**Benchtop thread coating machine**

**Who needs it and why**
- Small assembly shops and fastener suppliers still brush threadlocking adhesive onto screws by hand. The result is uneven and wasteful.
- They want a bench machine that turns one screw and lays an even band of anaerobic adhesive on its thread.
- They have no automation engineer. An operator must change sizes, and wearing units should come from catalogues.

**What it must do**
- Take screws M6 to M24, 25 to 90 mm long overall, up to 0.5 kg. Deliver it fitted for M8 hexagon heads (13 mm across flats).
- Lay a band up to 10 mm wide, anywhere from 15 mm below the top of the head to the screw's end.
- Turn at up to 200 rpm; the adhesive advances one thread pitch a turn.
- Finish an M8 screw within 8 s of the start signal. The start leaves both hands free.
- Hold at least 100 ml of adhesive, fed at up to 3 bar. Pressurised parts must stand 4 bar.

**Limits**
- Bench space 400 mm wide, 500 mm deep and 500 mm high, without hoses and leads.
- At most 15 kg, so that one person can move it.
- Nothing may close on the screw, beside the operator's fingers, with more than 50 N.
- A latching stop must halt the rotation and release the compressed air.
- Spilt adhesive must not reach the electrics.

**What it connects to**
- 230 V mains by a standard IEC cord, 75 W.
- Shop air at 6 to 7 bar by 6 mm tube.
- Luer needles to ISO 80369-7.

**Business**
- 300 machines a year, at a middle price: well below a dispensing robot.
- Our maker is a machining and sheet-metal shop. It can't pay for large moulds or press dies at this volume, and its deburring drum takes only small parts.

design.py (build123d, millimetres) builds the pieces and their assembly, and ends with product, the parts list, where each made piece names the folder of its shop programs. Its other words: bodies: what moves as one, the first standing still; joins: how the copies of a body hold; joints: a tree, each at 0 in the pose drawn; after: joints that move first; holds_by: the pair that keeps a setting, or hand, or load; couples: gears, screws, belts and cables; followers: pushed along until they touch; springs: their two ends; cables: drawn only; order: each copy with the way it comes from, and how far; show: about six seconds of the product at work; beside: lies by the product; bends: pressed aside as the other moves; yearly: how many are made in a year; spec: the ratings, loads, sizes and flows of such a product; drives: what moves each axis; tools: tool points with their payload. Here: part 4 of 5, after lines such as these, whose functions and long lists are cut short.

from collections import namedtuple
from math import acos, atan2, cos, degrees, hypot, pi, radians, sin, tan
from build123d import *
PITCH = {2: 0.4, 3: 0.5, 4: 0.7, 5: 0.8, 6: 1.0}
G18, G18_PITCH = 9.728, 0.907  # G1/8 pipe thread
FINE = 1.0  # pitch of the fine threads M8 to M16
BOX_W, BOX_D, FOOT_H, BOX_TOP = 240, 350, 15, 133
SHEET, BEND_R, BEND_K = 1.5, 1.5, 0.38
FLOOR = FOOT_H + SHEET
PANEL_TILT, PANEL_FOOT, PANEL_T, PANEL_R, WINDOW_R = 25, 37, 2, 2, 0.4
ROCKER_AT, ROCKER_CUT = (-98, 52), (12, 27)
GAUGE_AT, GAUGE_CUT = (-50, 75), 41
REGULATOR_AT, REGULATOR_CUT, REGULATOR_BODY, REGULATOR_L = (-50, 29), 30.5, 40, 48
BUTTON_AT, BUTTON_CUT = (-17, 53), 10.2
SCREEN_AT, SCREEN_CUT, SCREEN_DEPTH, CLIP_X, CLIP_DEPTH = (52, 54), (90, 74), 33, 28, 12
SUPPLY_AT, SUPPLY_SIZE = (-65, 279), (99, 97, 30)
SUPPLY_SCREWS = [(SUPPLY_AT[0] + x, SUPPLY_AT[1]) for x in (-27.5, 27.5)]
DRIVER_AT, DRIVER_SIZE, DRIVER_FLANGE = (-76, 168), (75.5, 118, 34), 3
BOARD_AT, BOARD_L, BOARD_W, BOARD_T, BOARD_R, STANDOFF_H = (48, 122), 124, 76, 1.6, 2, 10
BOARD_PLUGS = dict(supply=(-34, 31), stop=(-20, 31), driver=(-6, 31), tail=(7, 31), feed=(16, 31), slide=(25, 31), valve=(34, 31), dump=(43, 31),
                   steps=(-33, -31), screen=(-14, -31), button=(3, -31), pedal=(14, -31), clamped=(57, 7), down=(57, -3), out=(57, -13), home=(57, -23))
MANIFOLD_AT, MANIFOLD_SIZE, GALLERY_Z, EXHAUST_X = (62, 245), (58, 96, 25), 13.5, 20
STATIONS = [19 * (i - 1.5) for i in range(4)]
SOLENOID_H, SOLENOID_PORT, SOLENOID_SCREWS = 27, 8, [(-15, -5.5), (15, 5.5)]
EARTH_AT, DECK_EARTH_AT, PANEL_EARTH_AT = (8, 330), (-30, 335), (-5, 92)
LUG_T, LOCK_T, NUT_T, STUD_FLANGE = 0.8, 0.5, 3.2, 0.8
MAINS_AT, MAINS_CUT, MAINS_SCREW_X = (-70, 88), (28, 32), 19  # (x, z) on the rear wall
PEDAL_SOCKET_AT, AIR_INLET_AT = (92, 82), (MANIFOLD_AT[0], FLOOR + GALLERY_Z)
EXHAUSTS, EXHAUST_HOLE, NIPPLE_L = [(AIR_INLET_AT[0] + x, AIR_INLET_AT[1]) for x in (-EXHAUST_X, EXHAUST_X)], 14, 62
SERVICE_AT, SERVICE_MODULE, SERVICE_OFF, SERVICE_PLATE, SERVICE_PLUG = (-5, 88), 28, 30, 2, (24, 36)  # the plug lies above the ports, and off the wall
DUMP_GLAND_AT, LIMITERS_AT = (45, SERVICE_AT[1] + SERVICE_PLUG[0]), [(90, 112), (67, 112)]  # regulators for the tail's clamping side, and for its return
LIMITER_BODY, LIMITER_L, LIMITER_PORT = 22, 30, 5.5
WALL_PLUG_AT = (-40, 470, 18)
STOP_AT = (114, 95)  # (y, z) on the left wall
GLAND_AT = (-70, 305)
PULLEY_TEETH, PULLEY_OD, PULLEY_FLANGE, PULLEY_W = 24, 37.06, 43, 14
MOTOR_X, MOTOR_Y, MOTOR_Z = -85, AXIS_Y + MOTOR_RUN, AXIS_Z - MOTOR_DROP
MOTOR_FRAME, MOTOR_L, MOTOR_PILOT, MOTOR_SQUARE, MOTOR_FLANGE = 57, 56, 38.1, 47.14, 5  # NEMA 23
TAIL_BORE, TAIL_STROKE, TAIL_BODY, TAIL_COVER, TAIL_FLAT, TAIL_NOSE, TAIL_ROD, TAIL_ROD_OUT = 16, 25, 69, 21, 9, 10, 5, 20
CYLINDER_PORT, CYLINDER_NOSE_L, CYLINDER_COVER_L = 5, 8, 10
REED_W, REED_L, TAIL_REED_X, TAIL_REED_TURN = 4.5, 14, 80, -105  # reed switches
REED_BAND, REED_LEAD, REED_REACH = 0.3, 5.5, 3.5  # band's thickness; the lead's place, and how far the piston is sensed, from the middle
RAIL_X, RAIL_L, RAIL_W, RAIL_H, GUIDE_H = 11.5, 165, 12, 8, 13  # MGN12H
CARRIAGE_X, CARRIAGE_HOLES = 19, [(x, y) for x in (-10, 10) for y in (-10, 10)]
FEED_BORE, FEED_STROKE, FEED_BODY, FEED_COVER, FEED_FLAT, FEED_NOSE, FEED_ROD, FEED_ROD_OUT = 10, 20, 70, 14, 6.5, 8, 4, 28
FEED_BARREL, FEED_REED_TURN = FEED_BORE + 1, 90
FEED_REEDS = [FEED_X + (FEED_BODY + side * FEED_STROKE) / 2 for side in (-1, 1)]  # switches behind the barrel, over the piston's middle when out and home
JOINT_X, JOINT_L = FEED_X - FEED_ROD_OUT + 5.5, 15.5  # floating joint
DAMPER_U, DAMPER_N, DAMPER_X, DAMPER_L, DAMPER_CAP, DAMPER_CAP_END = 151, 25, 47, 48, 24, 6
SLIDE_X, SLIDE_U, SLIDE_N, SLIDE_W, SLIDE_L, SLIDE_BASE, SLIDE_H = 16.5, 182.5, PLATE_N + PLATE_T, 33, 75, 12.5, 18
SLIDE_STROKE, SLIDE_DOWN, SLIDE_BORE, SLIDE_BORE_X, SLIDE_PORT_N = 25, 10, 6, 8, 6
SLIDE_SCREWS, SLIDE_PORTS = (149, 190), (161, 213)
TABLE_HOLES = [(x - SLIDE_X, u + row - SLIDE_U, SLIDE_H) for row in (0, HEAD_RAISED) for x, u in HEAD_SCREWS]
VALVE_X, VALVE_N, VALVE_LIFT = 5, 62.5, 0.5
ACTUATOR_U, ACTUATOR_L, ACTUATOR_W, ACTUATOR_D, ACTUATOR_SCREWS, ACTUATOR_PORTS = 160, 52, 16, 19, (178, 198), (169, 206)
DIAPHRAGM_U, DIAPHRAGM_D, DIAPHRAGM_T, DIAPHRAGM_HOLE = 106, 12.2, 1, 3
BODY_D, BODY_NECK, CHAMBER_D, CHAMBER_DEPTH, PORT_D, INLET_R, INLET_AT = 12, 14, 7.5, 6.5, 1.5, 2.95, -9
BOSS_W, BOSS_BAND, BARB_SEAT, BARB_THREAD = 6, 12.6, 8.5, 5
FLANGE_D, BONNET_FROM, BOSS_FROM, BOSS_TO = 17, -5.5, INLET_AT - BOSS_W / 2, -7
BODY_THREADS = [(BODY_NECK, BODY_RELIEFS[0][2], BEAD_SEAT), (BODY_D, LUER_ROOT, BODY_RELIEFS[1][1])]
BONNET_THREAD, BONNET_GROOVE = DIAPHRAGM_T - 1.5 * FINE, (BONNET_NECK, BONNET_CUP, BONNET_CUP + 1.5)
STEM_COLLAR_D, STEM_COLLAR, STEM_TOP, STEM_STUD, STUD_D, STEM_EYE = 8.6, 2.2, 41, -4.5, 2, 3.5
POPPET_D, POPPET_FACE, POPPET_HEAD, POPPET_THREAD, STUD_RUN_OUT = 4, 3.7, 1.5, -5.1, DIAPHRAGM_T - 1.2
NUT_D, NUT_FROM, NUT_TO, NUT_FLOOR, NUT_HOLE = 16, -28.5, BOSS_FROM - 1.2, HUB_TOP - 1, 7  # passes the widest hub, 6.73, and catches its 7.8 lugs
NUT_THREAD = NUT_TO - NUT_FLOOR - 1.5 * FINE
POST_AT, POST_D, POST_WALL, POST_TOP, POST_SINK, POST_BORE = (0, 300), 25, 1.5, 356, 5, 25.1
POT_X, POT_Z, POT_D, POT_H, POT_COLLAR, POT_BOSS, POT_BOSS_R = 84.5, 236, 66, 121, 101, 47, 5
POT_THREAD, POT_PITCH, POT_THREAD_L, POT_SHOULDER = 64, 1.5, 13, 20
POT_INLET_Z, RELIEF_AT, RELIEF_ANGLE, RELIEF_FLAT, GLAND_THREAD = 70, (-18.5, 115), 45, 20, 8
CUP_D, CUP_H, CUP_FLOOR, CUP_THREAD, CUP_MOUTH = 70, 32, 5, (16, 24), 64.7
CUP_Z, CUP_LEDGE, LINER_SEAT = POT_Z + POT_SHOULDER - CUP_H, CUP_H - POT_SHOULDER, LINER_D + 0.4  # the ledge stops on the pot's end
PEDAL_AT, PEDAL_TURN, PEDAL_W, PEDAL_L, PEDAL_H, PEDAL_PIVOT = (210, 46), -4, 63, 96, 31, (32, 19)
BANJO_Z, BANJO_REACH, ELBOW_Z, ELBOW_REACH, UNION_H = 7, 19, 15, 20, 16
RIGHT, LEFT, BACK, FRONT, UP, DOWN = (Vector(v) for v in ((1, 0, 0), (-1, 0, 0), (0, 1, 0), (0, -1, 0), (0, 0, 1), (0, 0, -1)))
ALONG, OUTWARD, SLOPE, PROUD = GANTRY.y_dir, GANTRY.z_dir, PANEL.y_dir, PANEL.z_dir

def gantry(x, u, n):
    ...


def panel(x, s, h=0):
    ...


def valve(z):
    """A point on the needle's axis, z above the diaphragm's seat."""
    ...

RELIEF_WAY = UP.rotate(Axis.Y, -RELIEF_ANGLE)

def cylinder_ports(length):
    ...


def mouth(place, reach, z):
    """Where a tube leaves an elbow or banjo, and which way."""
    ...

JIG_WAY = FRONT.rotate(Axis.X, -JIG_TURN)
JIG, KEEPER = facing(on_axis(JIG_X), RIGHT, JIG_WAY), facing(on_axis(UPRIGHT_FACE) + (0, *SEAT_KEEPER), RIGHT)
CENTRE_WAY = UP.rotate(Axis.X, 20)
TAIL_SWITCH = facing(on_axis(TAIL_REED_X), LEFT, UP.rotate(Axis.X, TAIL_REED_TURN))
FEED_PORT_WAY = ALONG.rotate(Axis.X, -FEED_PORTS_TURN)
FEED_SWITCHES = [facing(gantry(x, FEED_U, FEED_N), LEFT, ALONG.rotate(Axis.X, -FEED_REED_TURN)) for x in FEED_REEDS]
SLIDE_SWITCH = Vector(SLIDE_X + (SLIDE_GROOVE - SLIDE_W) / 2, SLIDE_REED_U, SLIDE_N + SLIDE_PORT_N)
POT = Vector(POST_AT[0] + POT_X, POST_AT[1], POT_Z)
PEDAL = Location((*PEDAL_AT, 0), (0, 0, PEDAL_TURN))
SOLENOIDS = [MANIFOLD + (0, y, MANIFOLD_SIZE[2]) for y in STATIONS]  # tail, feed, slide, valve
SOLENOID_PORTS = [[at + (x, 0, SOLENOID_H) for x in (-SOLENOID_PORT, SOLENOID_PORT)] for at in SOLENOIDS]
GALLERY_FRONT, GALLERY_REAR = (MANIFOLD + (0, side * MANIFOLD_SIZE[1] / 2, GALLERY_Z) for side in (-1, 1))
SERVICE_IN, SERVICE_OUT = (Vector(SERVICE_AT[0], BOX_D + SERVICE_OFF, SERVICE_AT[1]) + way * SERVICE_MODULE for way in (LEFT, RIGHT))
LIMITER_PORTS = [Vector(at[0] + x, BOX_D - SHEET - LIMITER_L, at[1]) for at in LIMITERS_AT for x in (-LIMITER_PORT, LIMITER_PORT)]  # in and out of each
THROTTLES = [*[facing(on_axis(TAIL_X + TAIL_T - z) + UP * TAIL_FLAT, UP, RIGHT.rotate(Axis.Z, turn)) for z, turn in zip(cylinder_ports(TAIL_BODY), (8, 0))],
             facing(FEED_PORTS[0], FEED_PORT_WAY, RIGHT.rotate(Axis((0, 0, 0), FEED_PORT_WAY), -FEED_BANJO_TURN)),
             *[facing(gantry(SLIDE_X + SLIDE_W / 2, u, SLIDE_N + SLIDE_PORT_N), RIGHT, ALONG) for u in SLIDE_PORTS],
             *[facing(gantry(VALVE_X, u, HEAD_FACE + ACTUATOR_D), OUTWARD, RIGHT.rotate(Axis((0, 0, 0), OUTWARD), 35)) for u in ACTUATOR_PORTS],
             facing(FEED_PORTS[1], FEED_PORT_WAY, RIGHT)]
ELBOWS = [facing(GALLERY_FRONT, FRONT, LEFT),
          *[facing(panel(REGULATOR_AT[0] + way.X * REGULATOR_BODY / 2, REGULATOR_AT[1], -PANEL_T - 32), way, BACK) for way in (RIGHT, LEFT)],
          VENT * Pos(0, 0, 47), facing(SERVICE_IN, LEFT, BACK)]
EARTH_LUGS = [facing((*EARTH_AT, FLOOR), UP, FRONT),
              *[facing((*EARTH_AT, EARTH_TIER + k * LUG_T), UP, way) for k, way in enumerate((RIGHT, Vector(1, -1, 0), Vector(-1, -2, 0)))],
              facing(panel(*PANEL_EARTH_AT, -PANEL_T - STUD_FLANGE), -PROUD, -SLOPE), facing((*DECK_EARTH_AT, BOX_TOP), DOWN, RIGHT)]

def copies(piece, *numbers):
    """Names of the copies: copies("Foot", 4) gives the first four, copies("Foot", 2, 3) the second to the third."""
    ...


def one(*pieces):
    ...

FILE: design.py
def thread(male, d, start, end, pitch=None):
    ends = [Vector(0, 0, p) if isinstance(p, (int, float)) else Vector(p) for p in (start, end)]
    return {"male": male, "d": d, "pitch": pitch or PITCH[d], "from": ends[0], "to": ends[1]}


def tappings(d, places, way, depth, pitch=None):
    return [thread(False, d, at, Vector(at) - way * depth, pitch) for at in places]


def made(name, material, finish, **more):
    return {name: {"folder": name.lower().replace(" ", "_"), "material": material, "finish": finish, **more}}


def bought(name, what, finish=None, grams=None, **more):
    return {name: {"bought": what, **({"finish": finish} if finish else {}), **({"grams": grams} if grams else {}), **more}}


def throttle(k):
    return [f"Throttle {part}-{k}" for part in ("stem", "banjo", "knob", "collar")]


def put(names, way=None, travel=30, **more):
    step = {"put": [names] if isinstance(names, str) else names, **more}
    return step if way is None else {**step, "from": way, "travel": travel}


def group(name, steps, way, travel=40):
    return [{"group": name, "steps": steps}, put("@" + name, way, travel)]


ALUMINIUM, SATIN, NICKEL, STAINLESS, BLACK, BLUE = "aluminium 6061-T6", "aluminium", "nickel", "stainless steel", "black plastic", "#2a7fe0 plastic"
M5_STUB, G18_STUB = [thread(True, 5, 0, -3.5)], [thread(True, G18, 0, -6, G18_PITCH)]
THROTTLE = "low-speed meter-out throttle elbow M5 for 4 mm tube, 20 turns to 7 l/min (as SMC AS1201FM)"
MOTOR, GUIDE = "NEMA 23 stepper motor 57 x 56, 1.2 N m, 2.8 A, shaft 8 x 30", "linear guide MGN12H, rail 165"
TAIL_UNIT = "round air cylinder 16 x 25, double acting, 7 bar, with a reed switch on a band clip"
FEED_UNIT = "low-speed round air cylinder 10 x 20 (as SMC CJ2X), 1 to 300 mm/s, double acting, 7 bar, with two reed switches, each on a band clip"
SLIDE_UNIT, VALVE_UNIT = "guided air cylinder with slide table, twin bore 6 x 25, stroke adjuster, 7 bar, with a reed switch", "block air cylinder 12 x 5, double acting, 7 bar"
DAMPER_UNIT = "adjustable shock absorber M8x1, stroke 6, 1.4 J, spring return, urethane cap"
PEDAL_UNIT = "foot switch TFS-1, spring return"
GAUGE, REGULATOR, SCREEN = "panel pressure gauge 40, 0 to 4 bar", "panel pressure regulator G1/8, 0.1 to 3 bar", "touch screen 3.5 inch, 24 V 3 W, RS-232"
ROCKER, RELIEF_UNIT, VENT_UNIT = "two-pole rocker switch 250 V 6 A", "ring-pull relief valve G1/8, 4 bar", "hand slide valve 3/2, G1/8"


def port_threads(length, flat):
    return tappings(5, [(flat, 0, z) for z in cylinder_ports(length)], RIGHT, 3.8)


PIECES = {
    **made("Housing", "steel DC01", "#d9d8da paint"),
    **made("Front panel", "aluminium 5052-H32", "#2e2c36 paint"),
    **made("Controller board", "FR4", "green"),
    **{k: v for name in ("Deck", "Sub base", "Spindle upright", "Motor plate", "Motor foot", "Tail foot", "Tail upright", "Arm", "Tilt block", "Crossbar",
                         "Feed saddle", "Feed link", "Feed cap", "Feed lug", "Damper block", "Carriage plate", "Head plate", "Valve holder", "Post socket", "Pot bracket")
       for k, v in made(name, ALUMINIUM, SATIN).items()},
    **made("Spindle", "stainless steel 303", STAINLESS),
    **made("Jig", "brass C360", "brass"),
    **made("Belt guard", "PA12", "#e4dedc plastic"),
    **made("Tail arbor", "stainless steel 303", STAINLESS),
    **made("Centre spacer", "stainless steel 303", STAINLESS),
    **made("Tail centre", "brass C360", "brass"),
    **made("Cup centre", "brass C360", "brass"),
    **made("Valve bonnet", ALUMINIUM, SATIN, threads=[thread(False, BODY_NECK, BONNET_FROM, BONNET_THREAD, FINE)]),
    **made("Valve body", "acetal (POM)", "white plastic", threads=[thread(True, *span, FINE) for span in BODY_THREADS]),
    **made("Valve stem", "stainless steel 316", STAINLESS, threads=[thread(True, STUD_D, STEM_STUD, STUD_RUN_OUT)]),
    **made("Diaphragm", "silicone", "white rubber", flexible=True),
    **made("Poppet", "PTFE", "white plastic", threads=[thread(False, STUD_D, DIAPHRAGM_T, POPPET_THREAD)]),
    **made("Valve spring", "stainless steel 304", STAINLESS),
    **made("Needle nut", "acetal (POM)", "#dcd8dc plastic", threads=[thread(False, BODY_D, NUT_TO, NUT_TO - NUT_THREAD, FINE)]),
    **made("Stem coupling", "stainless steel 303", STAINLESS),
    **made("Post", "stainless steel 304", "chrome"),
    **made("Pot body", ALUMINIUM, SATIN, threads=[thread(True, POT_THREAD, 1, POT_THREAD_L, POT_PITCH)]),
    **made("Pot cup", ALUMINIUM, SATIN, threads=[thread(False, POT_THREAD, *CUP_THREAD, POT_PITCH)]),
    **{name: {"bought": what, "finish": STAINLESS} for what, names in {
        "ISO4762 M3x6": ["Board screw", "Carriage screw", "Valve lock screw"], "ISO4762 M3x8": ["Lug screw", "Side lock screw"],
        "ISO4762 M3x10": ["Rail screw", "Holder screw", "Block screw", "Coupling screw"], "ISO4762 M3x12": ["Slide screw"], "ISO4762 M3x25": ["Cap screw"],
        "ISO4762 M3x35": ["Solenoid screw"], "ISO4762 M4x8": ["Driver screw", "Service screw"], "ISO4762 M4x16": ["Guard screw", "Saddle screw"],
        "ISO4762 M4x12": ["Deck screw", "Motor plate screw", "Motor screw", "Tail screw", "Crossbar screw", "Socket screw"], "ISO4762 M4x30": ["Manifold screw"],
        "ISO4762 M5x12": ["Base screw", "Upright screw", "Tension screw", "Tail clamp screw", "Arm screw"],
        "ISO4762 M5x16": ["Post screw"], "ISO4762 M5x20": ["Bracket screw"], "ISO4762 M6x20": ["Tilt screw"],
        "ISO7045 M3x5": ["Supply screw"], "ISO7045 M3x6": ["Seat screw"], "ISO7045 M3x10": ["Inlet screw"], "ISO7045 M3x16": ["Clip screw"],
        "ISO7045 M4x8": ["Earth screw", "Panel screw"], "ISO7045 M4x12": ["Foot screw"],
        "ISO10642 M3x10": ["Head screw", "Valve cylinder screw"], "ISO7089 M3": ["Seat washer"], "ISO7089 M4": ["Guard washer"],
        "ISO4032 M3": ["Nut M3"], "ISO4032 M4": ["Nut M4"], "ISO4035 M4": ["Rod nut"], "ISO4035 M5": ["Tail rod nut"], "ISO4035 M8x1": ["Damper nut"],
        "ISO4035 M10x0.75": ["Button nut"], "ISO4035 M12x1": ["Socket nut"], "ISO4035 M12x1.5": ["Gland nut"], "ISO4035 M16x1": ["Stop nut"],
        "ISO2338 4x12": ["Dowel", "Stop pin"], "ISO2338 3x8": ["Drive pin"], "CLINCH M4": ["Clinch nut"], "STANDOFF M3x10": ["Standoff"], "STUD M4x15": ["Earth stud"],
        "BEARING 6804": ["Spindle bearing outer", "Spindle bearing inner"], "BEARING 695": ["Centre bearing outer", "Centre bearing inner"],
    }.items() for name in names},
    **bought("Jig screw", "ISO4026 M3x6", "blackened steel"),
    **bought("Pulley screw", "ISO4026 M4x10", "blackened steel"),
    **bought("Centre screw", "ISO4026 M3x3", "blackened steel"),
    **bought("Setting screw", "knurled thumb screw DIN 464 M5 x 10, brass tip", STAINLESS, 15, material="stainless steel 303", threads=[thread(True, 5, 0, -10)]),
    **bought("Jig magnet", "MAGNET 10x3"),
    **bought("Arbor clip", "DIN6799 3.2"),
    **bought("Spindle circlip", "circlip DIN 471, 20 x 1.2", "blackened steel", 1.3, material="spring steel", flexible=True),
    **bought("Guard insert", "INSERT M4x5"),
    **bought("Pot seal", "ORING 61x2", material="rubber FKM"),
    **bought("Cable gland", "GLAND M12", BLACK),
    **bought("Post bush", "open end bush for 25 mm tube", BLACK, 1, material="PA6"),
    **bought("Panel stud", "wide-flange earthing weld stud M4 x 8, AlMg3", SATIN, 0.4, material="aluminium 5052-H32", threads=[thread(True, 4, STUD_FLANGE, 8)]),
    **bought("Earth lug", "ring terminal M4", "brass", 1, material="brass C260"),
    **bought("Lock washer", "toothed lock washer DIN 6798 A4.3", "zinc steel", 0.2, material="spring steel"),
    **bought("Foot", "screw-on rubber foot 23 x 15", "black rubber", 6, material="rubber"),
    **bought("Power supply", "enclosed power supply 85 to 264 V in, 24 V 3.2 A 75 W out", SATIN, 250,
             threads=tappings(3, [(x - SUPPLY_AT[0], 0, 0) for x, _ in SUPPLY_SCREWS], DOWN, 5)),
    **bought("Stepper driver", "stepper driver DM542, 20 to 50 V, 4.2 A", "black paint", 280),
    **bought("Manifold", "valve manifold, 4 stations, G1/8", SATIN, 290, threads=[
        *tappings(3, [(x, y + row, MANIFOLD_SIZE[2]) for row in STATIONS for x, y in SOLENOID_SCREWS], UP, 9),
        *tappings(G18, [(x, MANIFOLD_SIZE[1] / 2, GALLERY_Z) for x in (-EXHAUST_X, 0, EXHAUST_X)], BACK, 8, G18_PITCH),
        *tappings(G18, [(0, -MANIFOLD_SIZE[1] / 2, GALLERY_Z)], FRONT, 8, G18_PITCH)]),
    **bought("Solenoid valve", "5/2 solenoid valve 4V110-M5, 24 V 2.5 W, spring return, 8 bar", "#c9c9c4 paint", 120,
             threads=tappings(5, [(x, 0, SOLENOID_H) for x in (-SOLENOID_PORT, SOLENOID_PORT)], UP, 5)),
    **bought("Service unit", "wall-mounted air filter regulator G1/8, 5 um, 10 bar in, set to 5 bar, with gauge and 3/2 dump valve 24 V 2.5 W", "#c9c9c4 paint", 290,
             threads=[t for way in (RIGHT, LEFT) for t in tappings(G18, [way * SERVICE_MODULE + UP * SERVICE_OFF], way, 8, G18_PITCH)]),
    **bought("Clamp regulator", "miniature panel pressure regulator M5, 0.1 to 2 bar, with return check valve", SATIN, 45,
             threads=[thread(True, 12, 0, 8, FINE), *tappings(5, [(x, 0, -SHEET - LIMITER_L) for x in (-LIMITER_PORT, LIMITER_PORT)], DOWN, 5)]),
    **bought("Exhaust nipple", "extension nipple G1/8 x 62", NICKEL, 42, material="brass C360", threads=[*G18_STUB, thread(False, G18, NIPPLE_L, NIPPLE_L - 8, G18_PITCH)]),
    **bought("Silencer", "sintered silencer G1/8", "brass", 7, threads=G18_STUB),
    **bought("Supply union", "push-in fitting G1/8 for 6 mm tube", NICKEL, 8, threads=G18_STUB),
    **bought("Union", "push-in fitting M5 for 4 mm tube", NICKEL, 4, threads=M5_STUB),
    **bought("Elbow", "swivel push-in elbow G1/8 for 6 mm tube", BLACK, 11, threads=G18_STUB),
    **bought("Throttle stem", THROTTLE, NICKEL, 5, threads=M5_STUB),
    **bought("Throttle banjo", THROTTLE, BLACK, 2),
    **bought("Throttle knob", THROTTLE, BLACK, 0.5),
    **bought("Throttle collar", THROTTLE, BLUE, 0.2),
    **bought("Air inlet", "bulkhead push-in union for 6 mm tube, 10 bar", NICKEL, 20, threads=[thread(True, 12, 0, -16, FINE)]),
    **bought("Pedal socket", "keyed panel socket GX12, 2 pins", NICKEL, 6, threads=[thread(True, 12, 0, -10, FINE), thread(True, 12, 2, 8, FINE)]),
    **bought("Pedal plug", "keyed cable plug GX12, 2 pins", NICKEL, 10, threads=[thread(False, 12, 2.5, 8, FINE)]),
    **bought("Mains inlet", "IEC C14 inlet 250 V with fuse 2 A", BLACK, 18),
    **bought("Mains plug", "IEC C13 connector of the cord set 250 V, 3 x 0.75", BLACK, 115, material="PVC"),
    **bought("Wall plug", "moulded CEE 7/7 plug of the cord set 250 V, 3 x 0.75", BLACK, 45, material="PVC"),
    **bought("Stop button", "latching emergency stop button 16 mm, normally closed, 24 V 5 A", "#c0281e plastic", 22, threads=[thread(True, 16, 0, -14, FINE)]),
    **bought("Rocker frame", ROCKER, BLACK, 7, material="PA6"),
    **bought("Rocker", ROCKER, "#c0281e plastic", 2),
    **bought("Rocker boot", "insulating boot for a 12 x 27 rocker switch, soft PVC, 250 V", BLACK, 2, material="PVC"),
    **bought("Deck seal", "self-adhesive closed-cell EPDM foam strip 8 x 2, 240 long", "black rubber", 0.6, material="foam"),
    **bought("Gauge case", GAUGE, "chrome", 55, threads=[thread(True, 4, (x, 0, -22), (x, 0, -33)) for x in (-14, 14)]),
    **bought("Gauge dial", GAUGE, "white paint", 3),
    **bought("Gauge pointer", GAUGE, "black paint", 0.2),
    **bought("Gauge window", GAUGE, "clear", 1.3, material="acrylic"),
    **bought("Gauge clamp", "U clamp for a 40 mm gauge", "zinc steel", 17),
    **bought("Regulator", REGULATOR, SATIN, 150, threads=[
        thread(True, 30, -PANEL_T, 10, 1.5), *tappings(5, [(0, 0, -PANEL_T - REGULATOR_L)], DOWN, 5),
        *[t for way in (RIGHT, LEFT) for t in tappings(G18, [way * REGULATOR_BODY / 2 + DOWN * (PANEL_T + 32)], way, 8, G18_PITCH)]]),
    **bought("Regulator knob", REGULATOR, BLACK, 12),
    **bought("Regulator nut", "panel ring nut M30x1.5", BLACK, 3, threads=[thread(False, 30, 0, 6, 1.5)]),
    **bought("Push button", "momentary push button 10 mm, 24 V", BLACK, 4, threads=[thread(True, 10, 0, -16, 0.75)]),
    **bought("Touch screen", SCREEN, "#6b7088 plastic", 170),
    **bought("Screen glass", SCREEN, "#aeb0c6 plastic", 10),
    **bought("Screen clip", "panel clip of the touch screen", "zinc steel", 3, threads=[thread(False, 3, (4.5, 0, 3), (4.5, 0, -3))]),
    **bought("Motor stator", MOTOR, "black paint", 520),
    **bought("Motor rotor", MOTOR, "steel", 180),
    **bought("Pulley", "timing pulley HTD 5M, 24 teeth, bore 8", SATIN, 38, threads=tappings(4, [(PULLEY_OD / 2 - 2, 0, PULLEY_W / 2)], RIGHT, 12.5)),
    **bought("Belt", "timing belt HTD 385-5M, 10 wide", "black rubber", 14, material="rubber CR"),
    **bought("Tail cylinder", TAIL_UNIT, "chrome", 42, threads=[thread(True, TAIL_NOSE, 0, CYLINDER_NOSE_L, FINE), *port_threads(TAIL_BODY, TAIL_FLAT)]),
    **bought("Tail rod", TAIL_UNIT, STAINLESS, 16, threads=[thread(True, TAIL_ROD, TAIL_ROD_OUT - 12, TAIL_ROD_OUT)]),
    **bought("Feed cylinder", FEED_UNIT, "chrome", 27, threads=[thread(True, FEED_NOSE, 0, CYLINDER_NOSE_L, FINE), *port_threads(FEED_BODY, FEED_FLAT)]),
    **bought("Feed rod", FEED_UNIT, STAINLESS, 12, threads=[thread(True, FEED_ROD, FEED_ROD_OUT - 12, FEED_ROD_OUT)]),
    **bought("Nose nut", "cylinder mounting nut M8x1, 11 across flats", NICKEL, 1.3, material="brass C360", threads=[thread(False, FEED_NOSE, 0, 3, FINE)]),
    **bought("Floating joint", "floating joint M4 for a 10 mm air cylinder, 0.5 of offset and 5 degrees", NICKEL, 10,
             threads=[thread(False, FEED_ROD, 0, 7), thread(True, FEED_ROD, JOINT_L, JOINT_L + 7)]),
    **bought("Tail switch", TAIL_UNIT, "chrome", 1.2),
    **bought("Feed switch", FEED_UNIT, "chrome", 1),
    **bought("Slide switch", SLIDE_UNIT, BLACK, 0.5),
    **bought("Rail", GUIDE, "steel", 107),
    **bought("Rail carriage", GUIDE, "steel", 54, threads=tappings(3, [(x, y, GUIDE_H) for x, y in CARRIAGE_HOLES], UP, 4)),
    **bought("Damper body", DAMPER_UNIT, NICKEL, 14, threads=[thread(True, 8, 0, -DAMPER_L, FINE)]),
    **bought("Damper plunger", DAMPER_UNIT, "#e08a10 plastic", 4),
    **bought("Slide base", SLIDE_UNIT, SATIN, 85, threads=[*tappings(5, [(SLIDE_W / 2, u - SLIDE_U, SLIDE_PORT_N) for u in SLIDE_PORTS], RIGHT, 3.8),
                                                          *tappings(3, [(0, u - SLIDE_U, 0) for u in SLIDE_SCREWS], DOWN, 7)]),
    **bought("Slide table", SLIDE_UNIT, "steel", 90, threads=tappings(3, TABLE_HOLES, UP, 5)),
    **bought("Valve cylinder", VALVE_UNIT, SATIN, 36, threads=[*tappings(5, [(0, -ACTUATOR_D / 2, u - ACTUATOR_U) for u in ACTUATOR_PORTS], FRONT, 3.8),
                                                              *tappings(3, [(0, ACTUATOR_D / 2, u - ACTUATOR_U) for u in ACTUATOR_SCREWS], BACK, 4.3)]),
    **bought("Valve rod", VALVE_UNIT, STAINLESS, 5, threads=[thread(True, 4, -11, -3)]),
    **bought("Hose barb", "stainless 316 hose barb M3 x 5 for 4 x 2 tube", STAINLESS, 0.7, material="stainless steel 316", threads=[thread(True, 3, 0, -BARB_THREAD)]),
    **bought("Needle", "stainless luer dispensing needle, bore 0.6", STAINLESS, 1, material="stainless steel 304"),
    **bought("Glue liner", "HDPE liner cup 55 x 66, 140 ml", "white plastic", 9, material="HDPE"),
    **bought("Tube gland", "compression gland M8x1 for 4 mm tube", STAINLESS, 6, threads=[thread(True, GLAND_THREAD, 0, -7, FINE)]),
    **bought("Relief valve", RELIEF_UNIT, "brass", 14, threads=[thread(True, G18, 0, -7, G18_PITCH)]),
    **bought("Relief cap", RELIEF_UNIT, "#e0302a plastic", 4),
    **bought("Relief ring", RELIEF_UNIT, NICKEL, 0.5),
    **bought("Vent valve", VENT_UNIT, NICKEL, 32, threads=[*G18_STUB, thread(False, G18, 47, 39, G18_PITCH)]),
    **bought("Vent sleeve", VENT_UNIT, "#1696dc paint", 12),
    **bought("Pedal base", PEDAL_UNIT, "#26242b paint", 110),
    **bought("Pedal pin", PEDAL_UNIT, NICKEL, 7),
    **bought("Pedal treadle", PEDAL_UNIT, "#26242b paint", 80),
}

BODIES = {
    "frame": ["Housing-1"],
    "spindle": [*one("Spindle", "Spindle circlip", "Jig", "Jig magnet", "Drive pin", "Jig screw", "Pulley", "Pulley screw"), *copies("Spindle bearing inner", 2)],
    "motor rotor": ["Motor rotor-1", "Pulley-2", "Pulley screw-2"],
    "tailstock": [*one("Tail foot", "Tail upright", "Tail cylinder", "Tail switch"), *copies("Tail screw", 2), *copies("Dowel", 3, 4), *throttle(1), *throttle(2)],
    "tail rod": [*one("Tail rod", "Tail rod nut", "Tail arbor", "Arbor clip"), *copies("Centre bearing inner", 2)],
    "centre": [*one("Tail centre", "Centre screw", "Centre spacer"), *copies("Centre bearing outer", 2)],
    "crossbar": [*one("Crossbar", "Rail"), *copies("Crossbar screw", 4), *copies("Rail screw", 7), *copies("Tilt block", 2), *copies("Stop pin", 2)],
    "feed cylinder": [*one("Feed saddle", "Feed link", "Setting screw", "Feed cap", "Feed cylinder", "Nose nut", "Damper block", "Damper body", "Damper nut"),
                      *throttle(3), *throttle(8),
                      *[name for piece in ("Saddle screw", "Cap screw", "Block screw", "Feed switch") for name in copies(piece, 2)]],
    "plunger": ["Damper plunger-1"],
    "carriage": [*one("Rail carriage", "Carriage plate", "Feed lug", "Floating joint", "Feed rod", "Rod nut", "Slide base", "Slide switch"),
                 *copies("Carriage screw", 4), *copies("Lug screw", 2), *copies("Slide screw", 2), *throttle(4), *throttle(5)],
    "head": [*one("Slide table", "Head plate", "Valve cylinder", "Valve holder", "Valve lock screw", "Side lock screw", "Valve bonnet", "Valve spring", "Diaphragm",
                  "Valve body", "Hose barb", "Needle", "Needle nut"),
             *copies("Head screw", 2), *copies("Valve cylinder screw", 2), *copies("Holder screw", 2), *throttle(6), *throttle(7)],
    "stem": [*one("Valve rod", "Stem coupling", "Coupling screw", "Valve stem", "Poppet"), "Rod nut-2"],
    "treadle": ["Pedal treadle-1"],
}

# The pulleys' set screws, the coupling's screw and the valve's two lock screws go in with threadlocker.
# The lock screws and the screw in the guard's ear take 0.4 N m, the centre's set screw 0.3.
ORDER = [
    put("Housing-1"),
    put(copies("Clinch nut", 5, 8), DOWN, 10),
    *[put(copies("Clinch nut", first, first + 1), path=[off * 8, inward * 30, UP * 130])
      for start, off in ((1, UP), (9, DOWN), (13, -PROUD)) for first, inward in ((start, RIGHT), (start + 2, LEFT))],
    put(copies("Clinch nut", 17, 18), path=[FRONT * 10, UP * 80]),
    put([*copies("Standoff", 4), "Earth stud-1"], DOWN, 14),
    put(copies("Foot", 4), DOWN, 10), put([*copies("Foot screw", 4)], DOWN, 20),
    put("Power supply-1", path=[UP * 5, RIGHT * 20, UP * 130]), put(copies("Supply screw", 2), DOWN, 10),
    *[put(name, UP, 15) for name in (*one("Earth lug", "Lock washer", "Nut M4"), *copies("Earth lug", 2, 4), "Lock washer-2", "Nut M4-2")],
    put("Stepper driver-1", path=[UP * 5, RIGHT * 20, UP * 130]), put(copies("Driver screw", 2), UP, 130),
    put("Controller board-1", path=[UP * 5, LEFT * 10, UP * 130]), put(copies("Board screw", 4), path=[UP * 20, LEFT * 15, UP * 110]),
    *group("valve island", [
        put("Manifold-1"), put(copies("Solenoid valve", 4), UP), put(copies("Solenoid screw", 8), UP, 40), put(copies("Union", 8), UP),
        put("Supply union-1", BACK), put("Elbow-1", FRONT)], UP, 130),
    put(copies("Manifold screw", 2), UP, 130),
    put(one("Air inlet", "Pedal socket", "Mains inlet"), BACK, 40), put(copies("Inlet screw", 2), BACK),
    put(copies("Socket nut", 2), path=[FRONT * 17, LEFT * 5, UP * 130]), put(copies("Nut M3", 2), path=[FRONT * 32, UP * 60]),
    put(copies("Exhaust nipple", 2), BACK, 80), put(copies("Silencer", 2), BACK),
    put("Cable gland-2", BACK), put("Gland nut-1", path=[FRONT * 12, UP * 40]),
    *group("clamp regulator", [put("Clamp regulator-1"), put(copies("Union", 10, 11), FRONT)], FRONT, 40), put("Socket nut-3", BACK),
    *group("return regulator", [put("Clamp regulator-2"), put(copies("Union", 12, 13), FRONT)], FRONT, 40), put("Socket nut-4", BACK),
    *group("service unit", [put("Service unit-1"), put("Elbow-5", LEFT), put("Supply union-2", RIGHT)], BACK), put(copies("Service screw", 2), BACK, 60),
    put("Stop button-1", LEFT, 45), put("Stop nut-1", RIGHT, 40),
    *group("panel", [
        put("Front panel-1"), *[put(name, -PROUD, 15) for name in ("Panel stud-1", "Earth lug-5", "Lock washer-3", "Nut M4-3")],
        put(one("Rocker frame", "Rocker"), PROUD, 35), put("Rocker boot-1", -PROUD), put(one("Gauge case", "Gauge dial", "Gauge pointer", "Gauge window"), PROUD, 50),
        put("Gauge clamp-1", -PROUD, 45), put(copies("Nut M4", 4, 5), -PROUD),
        put("Push button-1", PROUD), put("Button nut-1", -PROUD), put(one("Touch screen", "Screen glass"), PROUD, 50),
        put(copies("Screen clip", 2), -SLOPE, 10), put(copies("Screen clip", 3, 4), path=[SLOPE * 4, -PROUD * 40]), put(copies("Clip screw", 4), -PROUD, 40),
        *group("regulator", [put(one("Regulator", "Regulator knob")), put("Elbow-2", RIGHT), put("Elbow-3", LEFT), put("Union-9", -PROUD)], -PROUD, 50),
        put("Regulator nut-1", PROUD, 45)], PROUD, 100),
    put(copies("Panel screw", 4), PROUD), put("Deck seal-1", UP, 10),
    *group("deck", [
        put("Deck-1"), put("Cable gland-1", UP), put("Earth lug-6", DOWN), put("Lock washer-4", DOWN), put("Earth screw-1", DOWN),
        *group("sub-base", [
            put("Sub base-1"), put(copies("Dowel", 2), UP),
            *group("headstock", [
                put("Spindle upright-1"),
                *group("spindle", [put("Spindle-1"), *[put([f"Spindle bearing outer-{k}", f"Spindle bearing inner-{k}"], LEFT, 40) for k in (2, 1)],
                                   put("Spindle circlip-1", LEFT, 20), put("Drive pin-1", RIGHT)], RIGHT),
                put("Seat washer-1", RIGHT, 10), put("Seat screw-1", RIGHT, 15),
                *group("jig", [put("Jig-1"), put("Jig magnet-1", RIGHT)], RIGHT), put("Jig screw-1", -Plane(JIG).y_dir, 15),
                put("Pulley-1", LEFT), put("Pulley screw-1", JIG_WAY, 20)], UP),
            put(copies("Upright screw", 2), DOWN), put(copies("Arm", 2), UP), put(copies("Arm screw", 4), DOWN)], UP),
        put(copies("Base screw", 4), UP),
        *group("motor", [
            put("Motor foot-1"), put("Motor plate-1", UP), put(copies("Motor plate screw", 2), DOWN), put(one("Motor stator", "Motor rotor"), RIGHT, 40),
            put(copies("Motor screw", 4), RIGHT, 65), put("Pulley-2", LEFT), put("Pulley screw-2", UP, 20)], BACK, 10),
        put("Belt-1", in_place="wound"),  # it slides on together with the motor's pulley, and is then tensioned
        put(copies("Tension screw", 2), UP),
        *group("guard", [put("Belt guard-1"), put(copies("Guard insert", 2), RIGHT, 10)], LEFT), put(copies("Guard screw", 2), RIGHT),
        put("Guard washer-1", LEFT), put("Guard screw-3", LEFT, 40),
        *group("tailstock", [
            put("Tail foot-1"), put(copies("Dowel", 3, 4), UP), put("Tail upright-1", UP), put(copies("Tail screw", 2), DOWN),
            put(one("Tail cylinder", "Tail rod", "Tail switch"), RIGHT), put(throttle(1), UP), put(throttle(2), UP), put("Tail rod nut-1", LEFT),
            *group("live centre", [
                put("Tail arbor-1"), put(one("Centre bearing outer", "Centre bearing inner"), LEFT), put("Centre spacer-1", LEFT),
                put(["Centre bearing outer-2", "Centre bearing inner-2"], LEFT), put("Arbor clip-1", DOWN, 10),
                put("Tail centre-1", LEFT), put("Centre screw-1", CENTRE_WAY, 10)], LEFT)], FRONT, 70),
        put(copies("Tail clamp screw", 2), UP),
        put("Post socket-1", UP), put(copies("Socket screw", 3), UP, 60),

        *group("crossbar", [
            put("Crossbar-1"), put(copies("Stop pin", 2), -OUTWARD, 10), put(copies("Tilt block", 2), -OUTWARD), put(copies("Crossbar screw", 4), OUTWARD),
            put(one("Rail", "Rail carriage"), OUTWARD), put(copies("Rail screw", 4, 5), OUTWARD, aside={"Rail carriage-1": LEFT * 55}),
            put([*copies("Rail screw", 3), *copies("Rail screw", 6, 7)], OUTWARD),
            put("Carriage plate-1", OUTWARD), put(copies("Carriage screw", 4), OUTWARD),
            *group("slide", [put(one("Slide base", "Slide table", "Slide switch")), put(throttle(4), RIGHT), put(throttle(5), RIGHT)], OUTWARD),
            put(copies("Slide screw", 2), -OUTWARD),
            put("Feed saddle-1", -OUTWARD), put("Feed link-1", -ALONG), put(copies("Saddle screw", 2), -OUTWARD), put("Setting screw-1", -OUTWARD),
            put([*one("Feed cylinder", "Feed rod"), *copies("Feed switch", 2)], RIGHT, 100),
            put(throttle(3), FEED_PORT_WAY), put(throttle(8), FEED_PORT_WAY), *[put(name, LEFT, 45) for name in one("Nose nut", "Rod nut", "Floating joint", "Feed lug")],
            put(copies("Lug screw", 2), OUTWARD), put("Feed cap-1", OUTWARD), put(copies("Cap screw", 2), OUTWARD, 40),
            *group("damper", [put("Damper block-1"),
                              *group("damper and nut", [put(one("Damper body", "Damper plunger")), put("Damper nut-1", RIGHT)], LEFT)], -ALONG),
            put(copies("Block screw", 2), -ALONG)], OUTWARD),
        put(copies("Tilt screw", 2), RIGHT, 25),
        *group("head", [
            put("Head plate-1"),
            *group("valve cylinder", [put(one("Valve cylinder", "Valve rod")), put("Rod nut-2", -ALONG), put("Stem coupling-1", -ALONG),
                                      put(throttle(6), OUTWARD), put(throttle(7), OUTWARD)], OUTWARD),
            put(copies("Valve cylinder screw", 2), -OUTWARD), put("Valve holder-1", OUTWARD), put(copies("Holder screw", 2), OUTWARD),
            *group("glue valve", [
                put("Valve bonnet-1"), put("Valve spring-1", -ALONG, 40),
                *group("stem", [put("Valve stem-1"), put("Diaphragm-1", -ALONG, 10), put("Poppet-1", -ALONG, 10)], -ALONG, 50),
                put("Valve body-1", -ALONG), put("Hose barb-1", RIGHT, 10), put("Needle-1", -ALONG), put("Needle nut-1", -ALONG)], -ALONG, 50),
            put(one("Valve lock screw", "Coupling screw"), OUTWARD), put("Side lock screw-1", RIGHT, 15)], OUTWARD),
        put(copies("Head screw", 2), OUTWARD),
        put("Post-1", UP, 70), put(copies("Post screw", 2), RIGHT),
        *group("pot", [
            put("Pot bracket-1"), put("Pot body-1", UP, 110), put("Bracket screw-2", FRONT), put("Pot seal-1", DOWN), put("Tube gland-1", UP),
            put(one("Relief valve", "Relief cap", "Relief ring"), RELIEF_WAY), put(one("Vent valve", "Vent sleeve"), RIGHT), put("Elbow-4", RIGHT),
            *group("cup", [put("Pot cup-1"), put("Glue liner-1", UP)], DOWN, 70)], UP, 50),
        put("Bracket screw-1", FRONT), put("Post bush-1", UP, 15)], UP),
    put(copies("Deck screw", 4), UP), put("Cup centre-1", UP),
    put(one("Mains plug", "Pedal plug"), BACK), put("Wall plug-1", UP),
    put(one("Pedal base", "Pedal pin", "Pedal treadle"), UP),
]

# ---------------------------------------------------------------- Wires and tubes

def run(d, *points):
    """Stations of a run inside the box, its corners rounded to a little over three diameters."""
    points, radius = [Vector(p) for p in points], 3.3 * d
    stations = [["frame", points[0], (points[1] - points[0]).normalized()]]
    for before, at, after in zip(points, points[1:], points[2:]):
        arriving, leaving = (at - before).normalized(), (after - at).normalized()
        back = radius * tan(radians(arriving.get_angle(leaving) / 2))
        stations += [["frame", at - arriving * back, arriving], ["frame", at + leaving * back, leaving]]
    return [*stations, ["frame", points[-1], (points[-1] - points[-2]).normalized()]]


def free(*points, shift=(0, 0, 0)):
    """Stations of a length that hangs in the open."""
    return [["frame", Vector(p) + shift] for p in points]


def cable(d, finish, stations):
    return {"d": d, "finish": finish, "through": stations}


def wire(d, finish, start, height, end, *over):
    """From one upright terminal to another, by way of a level under the deck."""
    start, end = Vector(start), Vector(end)
    return cable(d, finish, run(d, start, *[(x, y, height) for x, y in ((start.X, start.Y), *over, (end.X, end.Y))], end))


def plug(name, pin=0):
    return Vector(BOARD_AT[0] + BOARD_PLUGS[name][0] + 2 * pin, BOARD_AT[1] + BOARD_PLUGS[name][1], FOOT_H + STANDOFF_H + BOARD_T + 2)


def supply_terminal(k):
    """0 to 4: +V, -V, earth, neutral, live."""
    return Vector(SUPPLY_AT[0] + SUPPLY_SIZE[0] / 2 - 6, SUPPLY_AT[1] + 9.5 * (k - 2), FLOOR + 17)


def rocker_terminal(pole, side):
    return panel(ROCKER_AT[0] + 3 * pole, ROCKER_AT[1] + 7 * side, -27)


def mains_terminal(x, z=0):
    return Vector(MAINS_AT[0] + x, BOX_D - 28, MAINS_AT[1] + z)


def earth_lug(k, reach=0):
    return mouth(EARTH_LUGS[k], 18 + reach, 2)[0]


def riser(k):
    """Where the k-th of twelve tubes and leads stands in the post; the leads, 7 to 10, are at the front."""
    return Vector(*POST_AT, 0) + Vector(7.9, 0, 0).rotate(Axis.Z, 15 + 30 * k)


def up_the_post(d, lead, front, level, k):
    """On from the lead's last point, in a service loop that reaches forward to y = front."""
    at = riser(k)
    return run(d, *lead, (lead[-1].X, front, level), (at.X, front, level), at + UP * level, at + UP * POST_TOP)


def air_line(station, port, k, outside, body, fitting, finish, lead=None):
    """From a solenoid valve up the post, and on to a cylinder."""
    level, start = LOOP_LEVEL + 5 * station, SOLENOID_PORTS[station][port] + UP * UNION_H
    end, way = mouth(fitting, BANJO_REACH, BANJO_Z)
    return cable(4, finish, [*up_the_post(4, lead or [start, Vector(start.X, start.Y, level)], LOOP_FRONT - 5 * port, level, k), *outside, [body, end, -way]])


def switch_lead(name, k, outside):
    """From the board up the post, and on in a spiral wrap to a reed switch."""
    at, level = riser(k), LOOP_LEVEL + 20
    return cable(2.7, SHEATH, [*run(2.7, plug(name), (plug(name).X, plug(name).Y, level), (at.X, plug(name).Y, level), at + UP * level, at + UP * POST_TOP), *outside])


def band_end(body, place, barrel):
    at, way = mouth(place, barrel / 2 + REED_W, -REED_LEAD)
    return [body, at, -way]


def away(place, distance, reach=ELBOW_REACH, z=ELBOW_Z):
    at, way = mouth(place, reach, z)
    return at + way * distance


TUBE, BLUE_TUBE, SHEATH, BROWN, NEUTRAL, EARTH, RED = "black plastic", "#1e8fe8 plastic", "black rubber", "#6b3e1e plastic", "#2050c0 plastic", "#7fb520 plastic", "#c0281e plastic"
VALVE_LOOP = [(-17, 292, 397), (-29, 275, 436), (-35, 255, 459), (-36, 235, 464), (-31, 215, 453), (-13, 198, 427)]
VALVE_DROP = [(26, 242, 85), (33, 224, 86)]  # on the gantry
SLIDE_LOOP = [(-4, 302, 385), (-9, 290, 412), (-7, 266, 426), (14, 245, 412), (32, 236, 392)]
SIDE_LOOP = [(0, 291, 385), (18, 277, 404), (73, 250, 384), (130, 224, 363)]
TAIL_LOOP = [(193, 195, 333), (226, 177, 312), (238, 162, 291), (231, 140, 265), (208, 128, 253), (176, 122, 249)]
FEED_LOOP = [(158, 211, 348), (172, 222, 332), (156, 238, 328)]
FEED_ARCH = [(134, 236, 331), (119, 236, 340), (100, 236, 346), (78, 237, 349)]
LOOP_LEVEL, LOOP_FRONT = 102, 150  # the loops under the deck let it be lifted 200 and stood beside the box
DRIVER_EDGE = DRIVER_AT[0] + DRIVER_SIZE[0] / 2 + 5
COIL_PLUGS = [at + (-51, 0, SOLENOID_H + 8) for at in SOLENOIDS]
GAUGE_PORT, REGULATOR_PORT = panel(*GAUGE_AT, -40), panel(*REGULATOR_AT, -PANEL_T - REGULATOR_L - UNION_H)
PEDAL_LEAD = Plane(PEDAL).from_local_coords((0, PEDAL_L / 2 + 4, 12))

# Mains, 110 or 230 V, 1 A: C14 inlet with 2 A fuse > two-pole rocker > supply, on 0.75 mm2 wires. Housing, panel, deck and supply are earthed at the stud.
# 24 V, 3.2 A: supply > board J1 and its 3 A fuse. It feeds the screen (0.13 A, with RS-232, on J10) and the 5 V converter (0.5 A: controller, RS-232 chip).
# Switched 24 V, 2.2 A: board J2 > stop button, normally closed > back to the board. With the stop pressed, driver and solenoids are dead:
#   the spindle stops, the dump valve shuts off the line and vents manifold, cylinders and pot, and the glue valve's spring shuts it.
#   Stepper driver: 1.7 A on J3, step, direction and enable on J9; it gives the motor 2.8 A a phase on a four-core 0.75 mm2 cable through the gland.
#   Solenoids for tail, feed, slide, glue valve and dump valve: 0.1 A each on J4 to J8, each switched by a transistor.
# Inputs, by optocouplers: panel button on J11 (air on after a stop; then it purges the glue valve), pedal on J12 through the rear socket,
#   and four reed switches on J13 to J16: tail on the part, head down, feed out, feed home. No brake, encoder or fan.
#   The head comes down only with the part clamped and the feed out, and the glue valve opens only with the head down.
#   The valve opens as the out switch drops, 3.5 into the run home. The controller times the 13 from there to the home switch,
#   and trims the spindle's speed to one turn a pitch; the shock absorber meets the carriage only after that.
# Each kind of lead has a plug of its own: supply JST VH, stop button Micro-Fit, driver's supply MSTB, solenoids and screen JST XH with 2 and 4 pins,
#   switches and step lines JST PH with 2 and 4 pins.
# Air, 3.5 to 7 bar: filter regulator, 5 bar > dump valve > inlet > manifold > four 5/2 valves > cylinders, exhausting through the rear wall;
#   each side of the tail through its own regulator, 2 bar at most, 40 N to clamp and 36 N to return; and manifold > panel regulator and gauge > vent valve > pot.
#   The feed's rear throttle runs choked, so that the coating speed does not follow the load: 0.1 l/min gives 4.2 mm/s.
CABLES = [
    # Mains
    *[cable(2.2, colour, run(2.2, mains_terminal(8 * pole), mains_terminal(8 * pole) + FRONT * 20, (-96 + 3 * pole, 260, 112), (-96 + 3 * pole, 100, 112),
                             rocker_terminal(pole, 1) - PROUD * 14, rocker_terminal(pole, 1))) for pole, colour in ((-1, BROWN), (1, NEUTRAL))],
    *[cable(2.2, colour, run(2.2, rocker_terminal(pole, -1), rocker_terminal(pole, -1) - PROUD * 14, (-96 + 3 * pole, 240, 62),
                             supply_terminal(k) + UP * 29, supply_terminal(k))) for pole, k, colour in ((-1, 4, BROWN), (1, 3, NEUTRAL))],
    cable(2.2, EARTH, run(2.2, mains_terminal(0, 9), mains_terminal(0, 9) + FRONT * 16, earth_lug(0, 10) + UP * 60, earth_lug(0, 10), earth_lug(0))),
    cable(2.2, EARTH, run(2.2, earth_lug(2), earth_lug(2, 10), earth_lug(2, 10) + UP * 32, (-8, 300, 56), supply_terminal(2) + UP * 22, supply_terminal(2))),
    cable(2.2, EARTH, run(2.2, earth_lug(1), earth_lug(1, 10), earth_lug(1, 10) + UP * 102, (36, 215, 125), (18, 215, 125), (18, EARTH_AT[1], 125),
                          earth_lug(5, 12), earth_lug(5))),
    cable(2.2, EARTH, run(2.2, earth_lug(3), earth_lug(3, 10), (-8, 220, 22), (-22, 190, 20), (-22, 106, 20), (-22, 100, 78), earth_lug(4, 10), earth_lug(4))),
    # 24 V and signals
    wire(2.2, RED, supply_terminal(0), 60, plug("supply", -1), (-12, 190)),
    wire(2.2, TUBE, supply_terminal(1), 63, plug("supply", 1), (-8, 190)),
    cable(4, SHEATH, run(4, plug("stop"), plug("stop") + UP * 66, (-50, *STOP_AT), (34 - BOX_W / 2, *STOP_AT))),
    wire(4, SHEATH, plug("driver"), 72, (DRIVER_EDGE, DRIVER_AT[1] + 13, FLOOR + 22)),
    wire(3.5, SHEATH, plug("steps"), 62, (DRIVER_EDGE, DRIVER_AT[1] - 29, FLOOR + 22)),
    *[wire(3, SHEATH, plug(name), 94 + k, COIL_PLUGS[k], (24 - 2 * k, 192)) for k, name in enumerate(("tail", "feed", "slide", "valve"))],
    cable(4, SHEATH, run(4, plug("dump"), plug("dump") + UP * 58, (38, 190, 86), (38, 290, 86), (DUMP_GLAND_AT[0], 320, DUMP_GLAND_AT[1]),
                         (DUMP_GLAND_AT[0], BOX_D + SERVICE_PLUG[1], DUMP_GLAND_AT[1]), (SERVICE_OUT.X, BOX_D + SERVICE_PLUG[1], DUMP_GLAND_AT[1]))),
    switch_lead("clamped", 10, [*free(*SIDE_LOOP, *TAIL_LOOP, shift=(0, 3, 0)), ["tailstock", (122, 131, 244)], ["tailstock", (99, 138, 230)],
                                band_end("tailstock", TAIL_SWITCH, TAIL_BORE + 1)]),
    switch_lead("down", 7, [*free(*SLIDE_LOOP, shift=(-3, 0, 0)), *[["carriage", gantry(*at)] for at in ((34, 237, 28), (22, 230, 25), (8, 231, 29))],
                            *[["carriage", gantry(*SLIDE_SWITCH + (0, u, 0)), -ALONG] for u in (57, REED_L / 2)]]),
    *[switch_lead(name, 8 + k, [*free(*SIDE_LOOP, *FEED_LOOP, shift=(0, 0, 3 - 6 * k)), ["feed cylinder", (126, 249, 319 - 3 * k)],
                                ["feed cylinder", (FEED_REEDS[k] + REED_LEAD + 13, 252, 317 - 3 * k)], band_end("feed cylinder", FEED_SWITCHES[k], FEED_BARREL)]) for k, name in enumerate(("out", "home"))],
    cable(4, SHEATH, run(4, plug("screen"), plug("screen") + UP * 30, panel(SCREEN_AT[0], SCREEN_AT[1] - 16, -SCREEN_DEPTH - 8))),
    cable(3, SHEATH, run(3, plug("button"), plug("button") + UP * 18, (10, 84, 56), panel(*BUTTON_AT, -50), panel(*BUTTON_AT, -22))),
    cable(3, SHEATH, run(3, plug("pedal"), plug("pedal") + UP * 40, (108, 170, 70), (108, 300, 70), (PEDAL_SOCKET_AT[0], BOX_D - 30, PEDAL_SOCKET_AT[1]),
                         (PEDAL_SOCKET_AT[0], BOX_D - 16, PEDAL_SOCKET_AT[1]))),
    cable(5, SHEATH, run(5, (DRIVER_EDGE, DRIVER_AT[1] + 31, FLOOR + 22), (DRIVER_EDGE, DRIVER_AT[1] + 31, 106), (DRIVER_EDGE, 140, 106), (GLAND_AT[0], 140, 106), (*GLAND_AT, 106),
                         (*GLAND_AT, MOTOR_Z), (MOTOR_X + MOTOR_L - 6, GLAND_AT[1] - 18, MOTOR_Z), (MOTOR_X + MOTOR_L - 6, MOTOR_Y + MOTOR_FRAME / 2 + 4, MOTOR_Z))),
    # Pedal lead and mains cord, their spare length coiled on the bench
    cable(5, SHEATH, [["frame", (PEDAL_SOCKET_AT[0], BOX_D + 30, PEDAL_SOCKET_AT[1]), BACK],
                      *free((86, 424, 66), (85, 452, 42), (72, 446, 20), (62, 415, 9), (100, 398, 8), (150, 404, 8), (168, 432, 8), (130, 462, 8), (70, 455, 3), (58, 412, 3),
                            (104, 392, 3), (160, 394, 3), (191, 364, 3), (199, 302, 3), (222, 263, 3), (221, 213, 3), (222, 150, 5)),
                      ["frame", PEDAL_LEAD, -Plane(PEDAL).y_dir]]),
    cable(6.5, SHEATH, [["frame", (MAINS_AT[0], BOX_D + 42, MAINS_AT[1] + 6), BACK],
                        *free((-55, 440, 70), (10, 462, 30), (80, 452, 24), (128, 468, 20), (154, 446, 16), (130, 420, 15), (70, 422, 16), (30, 445, 12), (70, 478, 10),
                              (140, 474, 4), (182, 436, 4), (172, 406, 4), (110, 412, 14), (50, 405, 20), (14, 425, 4), (-4, 462, 10)), ["frame", WALL_PLUG_AT, LEFT]]),
    # Air behind and inside the box
    cable(6, TUBE, run(6, SERVICE_OUT + RIGHT * UNION_H, *[(AIR_INLET_AT[0], SERVICE_OUT.Y, z) for z in (SERVICE_AT[1], AIR_INLET_AT[1])],
                       (AIR_INLET_AT[0], BOX_D + 10, AIR_INLET_AT[1]))),
    *[cable(4, colour, run(4, SOLENOID_PORTS[0][port] + UP * UNION_H, SOLENOID_PORTS[0][port] + UP * (UNION_H + 16), (LIMITER_PORTS[k].X, 240, 101),
                           LIMITER_PORTS[k] + FRONT * 45, LIMITER_PORTS[k] + FRONT * UNION_H)) for port, k, colour in ((1, 0, TUBE), (0, 2, BLUE_TUBE))],
    cable(6, TUBE, run(6, (AIR_INLET_AT[0], BOX_D - 16, AIR_INLET_AT[1]), GALLERY_REAR + BACK * UNION_H)),
    cable(6, TUBE, run(6, away(ELBOWS[0], 0), away(ELBOWS[0], 52), away(ELBOWS[1], 40), away(ELBOWS[1], 0))),
    cable(4, TUBE, run(4, REGULATOR_PORT, REGULATOR_PORT - PROUD * 15, GAUGE_PORT - PROUD * (PANEL_T + REGULATOR_L + UNION_H - 25), GAUGE_PORT)),
    # Air to the pot, and glue to the valve
    cable(6, TUBE, [*run(6, away(ELBOWS[2], 0), away(ELBOWS[2], 16), (-85, 120, 88), (-85, 250, 88), (-44, 250, 88), (-44, 165, 88), (POST_AT[0], 165, 88),
                         (*POST_AT, 88), (*POST_AT, POST_TOP - 4)),
                    *free((26, 300, 388), (87, 300, 431), (166, 300, 476), (227, 300, 498), (261, 300, 493), (277, 300, 469), (251, 300, 429), (205, 300, 386)),
                    ["frame", away(ELBOWS[3], 0), DOWN]]),
    cable(4, "#d8d4d8 plastic", [["frame", (POT.X, POT.Y, CUP_Z + CUP_FLOOR + 1), UP], ["frame", POT + UP * (POT_H + 10), UP],
                                 *free((83, 295, 388), (79, 280, 398), (78, 256, 386), (81, 208, 350)), ["crossbar", (77, 172, 315)], ["carriage", (62, 148, 289)],
                                 ["head", valve(INLET_AT) + RIGHT * (BARB_SEAT + 7.5), LEFT]]),
    # Air to the cylinders
    air_line(0, 0, 11, [*free(*SIDE_LOOP, *TAIL_LOOP, shift=(0, 0, 2)), ["tailstock", (122, 126, 256)], ["tailstock", (92, 124, 253)]], "tailstock", THROTTLES[0], BLUE_TUBE,
             [LIMITER_PORTS[3] + (x, -y, 0) for x, y in ((0, UNION_H), (0, 22), (5, 38))]),
    air_line(0, 1, 0, free(*SIDE_LOOP, *TAIL_LOOP, shift=(0, 0, -2)), "tailstock", THROTTLES[1], TUBE, [LIMITER_PORTS[1] + FRONT * y for y in (UNION_H, 45)]),
    air_line(1, 0, 1, [*free(*SIDE_LOOP, *FEED_LOOP, shift=(0, 2, 0)), *[["feed cylinder", at] for at in FEED_ARCH]], "feed cylinder", THROTTLES[2], TUBE),
    air_line(1, 1, 2, free(*SIDE_LOOP, *FEED_LOOP, shift=(0, -2, 0)), "feed cylinder", THROTTLES[7], TUBE),
    air_line(2, 0, 3, [*free(*SLIDE_LOOP, shift=(0, 2, 0)), ["carriage", gantry(42, 216, 26)]], "carriage", THROTTLES[3], BLUE_TUBE),
    air_line(2, 1, 4, free(*SLIDE_LOOP, shift=(0, -2, 0)), "carriage", THROTTLES[4], TUBE),
    air_line(3, 0, 5, [*free(*VALVE_LOOP, shift=(2, 0, 0)), *[["head", gantry(*at)] for at in VALVE_DROP]], "head", THROTTLES[5], BLUE_TUBE),
    air_line(3, 1, 6, [*free(*VALVE_LOOP, shift=(-2, 0, 0)), ["head", gantry(*VALVE_DROP[0])]], "head", THROTTLES[6], TUBE),
    # Spiral wrap over the pairs of tubes
    cable(9.5, SHEATH, [*free((-7, 298, POST_TOP + 4), *VALVE_LOOP), *[["head", gantry(*at)] for at in VALVE_DROP]]),
    cable(9.5, SHEATH, [*free((-2, 306, POST_TOP + 4), *SLIDE_LOOP), ["carriage", gantry(41, 238, 31)]]),
    cable(9.5, SHEATH, [*free((3, 295, POST_TOP + 4), *SIDE_LOOP, *TAIL_LOOP), ["tailstock", (122, 126, 256)], ["tailstock", (80, 121, 250)]]),
    cable(9, SHEATH, free(SIDE_LOOP[-1], *FEED_LOOP)),
    cable(7, SHEATH, [*free(FEED_LOOP[-1]), *[["feed cylinder", at] for at in FEED_ARCH]]),
]

JOB_SETTING, JOB_SLIDE, JOB_PITCH, JOB_TURN_TIME, JOB_TURNS = -34.5, 8.5, 1.25, 0.3, 10
JOB_ON, JOB_OFF = REED_REACH / JOB_PITCH, REED_REACH / JOB_PITCH + JOB_TURNS
JOB_RUN = [(0, {}), (JOB_ON - 0.2, {}), (JOB_ON, {"valve": VALVE_LIFT}), (JOB_OFF - 0.2, {}), (JOB_OFF, {"valve": 0}),
           (JOB_OFF + 1.8, {"slide": SLIDE_DOWN - SLIDE_STROKE}), (FEED_STROKE / JOB_PITCH, {})]  # turns of the spindle, and what has moved by then

product = {
    "name": "Benchtop thread coating machine",
    "yearly": 300,
    "pieces": PIECES,
    "bodies": BODIES,
    "joins": [
        *[[name, "Housing-1", "press"] for name in (*copies("Clinch nut", 18), *copies("Standoff", 4), "Earth stud-1")],
        *[[name, "Sub base-1", "press"] for name in copies("Dowel", 2)], *[[name, "Crossbar-1", "press"] for name in copies("Stop pin", 2)],
        *[[name, "Tail foot-1", "press"] for name in copies("Dowel", 3, 4)],
        *[[name, "Spindle-1", "press"] for name in (*copies("Spindle bearing inner", 2), "Drive pin-1")],
        *[[name, "Tail arbor-1", "press"] for name in copies("Centre bearing inner", 2)],
        ["Jig magnet-1", "Jig-1", "glue"], ["Deck seal-1", "Front panel-1", "glue"], ["Rocker boot-1", "Rocker frame-1", "press"],
        ["Tail switch-1", "Tail cylinder-1", "clamp"], *[[name, "Feed cylinder-1", "clamp"] for name in copies("Feed switch", 2)],
        *[[name, "Belt guard-1", "press"] for name in copies("Guard insert", 2)],  # knurled, and melted in
        *[[name, "Touch screen-1", "clamp"] for name in copies("Screen clip", 4)],
        ["Spindle circlip-1", "Spindle-1", "snap"], ["Rocker frame-1", "Front panel-1", "snap"], ["Panel stud-1", "Front panel-1", "weld"],
        ["Mains plug-1", "Mains inlet-1", "press"],  # held by the friction of its contacts, and pulled by hand
        ["Post bush-1", "Post-1", "press"],
        ["Pot bracket-1", "Post-1", "clamp"], ["Pot bracket-1", "Pot body-1", "clamp"],
        ["Glue liner-1", "Pot cup-1", "rests"], ["Cup centre-1", "Deck-1", "rests"],
        # Within bought units: banjos swivel, knobs and the pointer turn, collars, cap and sleeve slide; all are taken as fast
        *[[f"Throttle {a}-{k}", f"Throttle {b}-{k}", "press"] for k in range(1, len(THROTTLES) + 1) for a, b in (("banjo", "stem"), ("knob", "stem"), ("collar", "banjo"))],
        *[[*one(a, b), "press"] for a, b in (("Regulator knob", "Regulator"), ("Gauge window", "Gauge case"), ("Gauge dial", "Gauge case"), ("Gauge pointer", "Gauge dial"),
                                             ("Relief cap", "Relief valve"), ("Vent sleeve", "Vent valve"))],
        ["Relief ring-1", "Relief cap-1", "linked"],
    ],
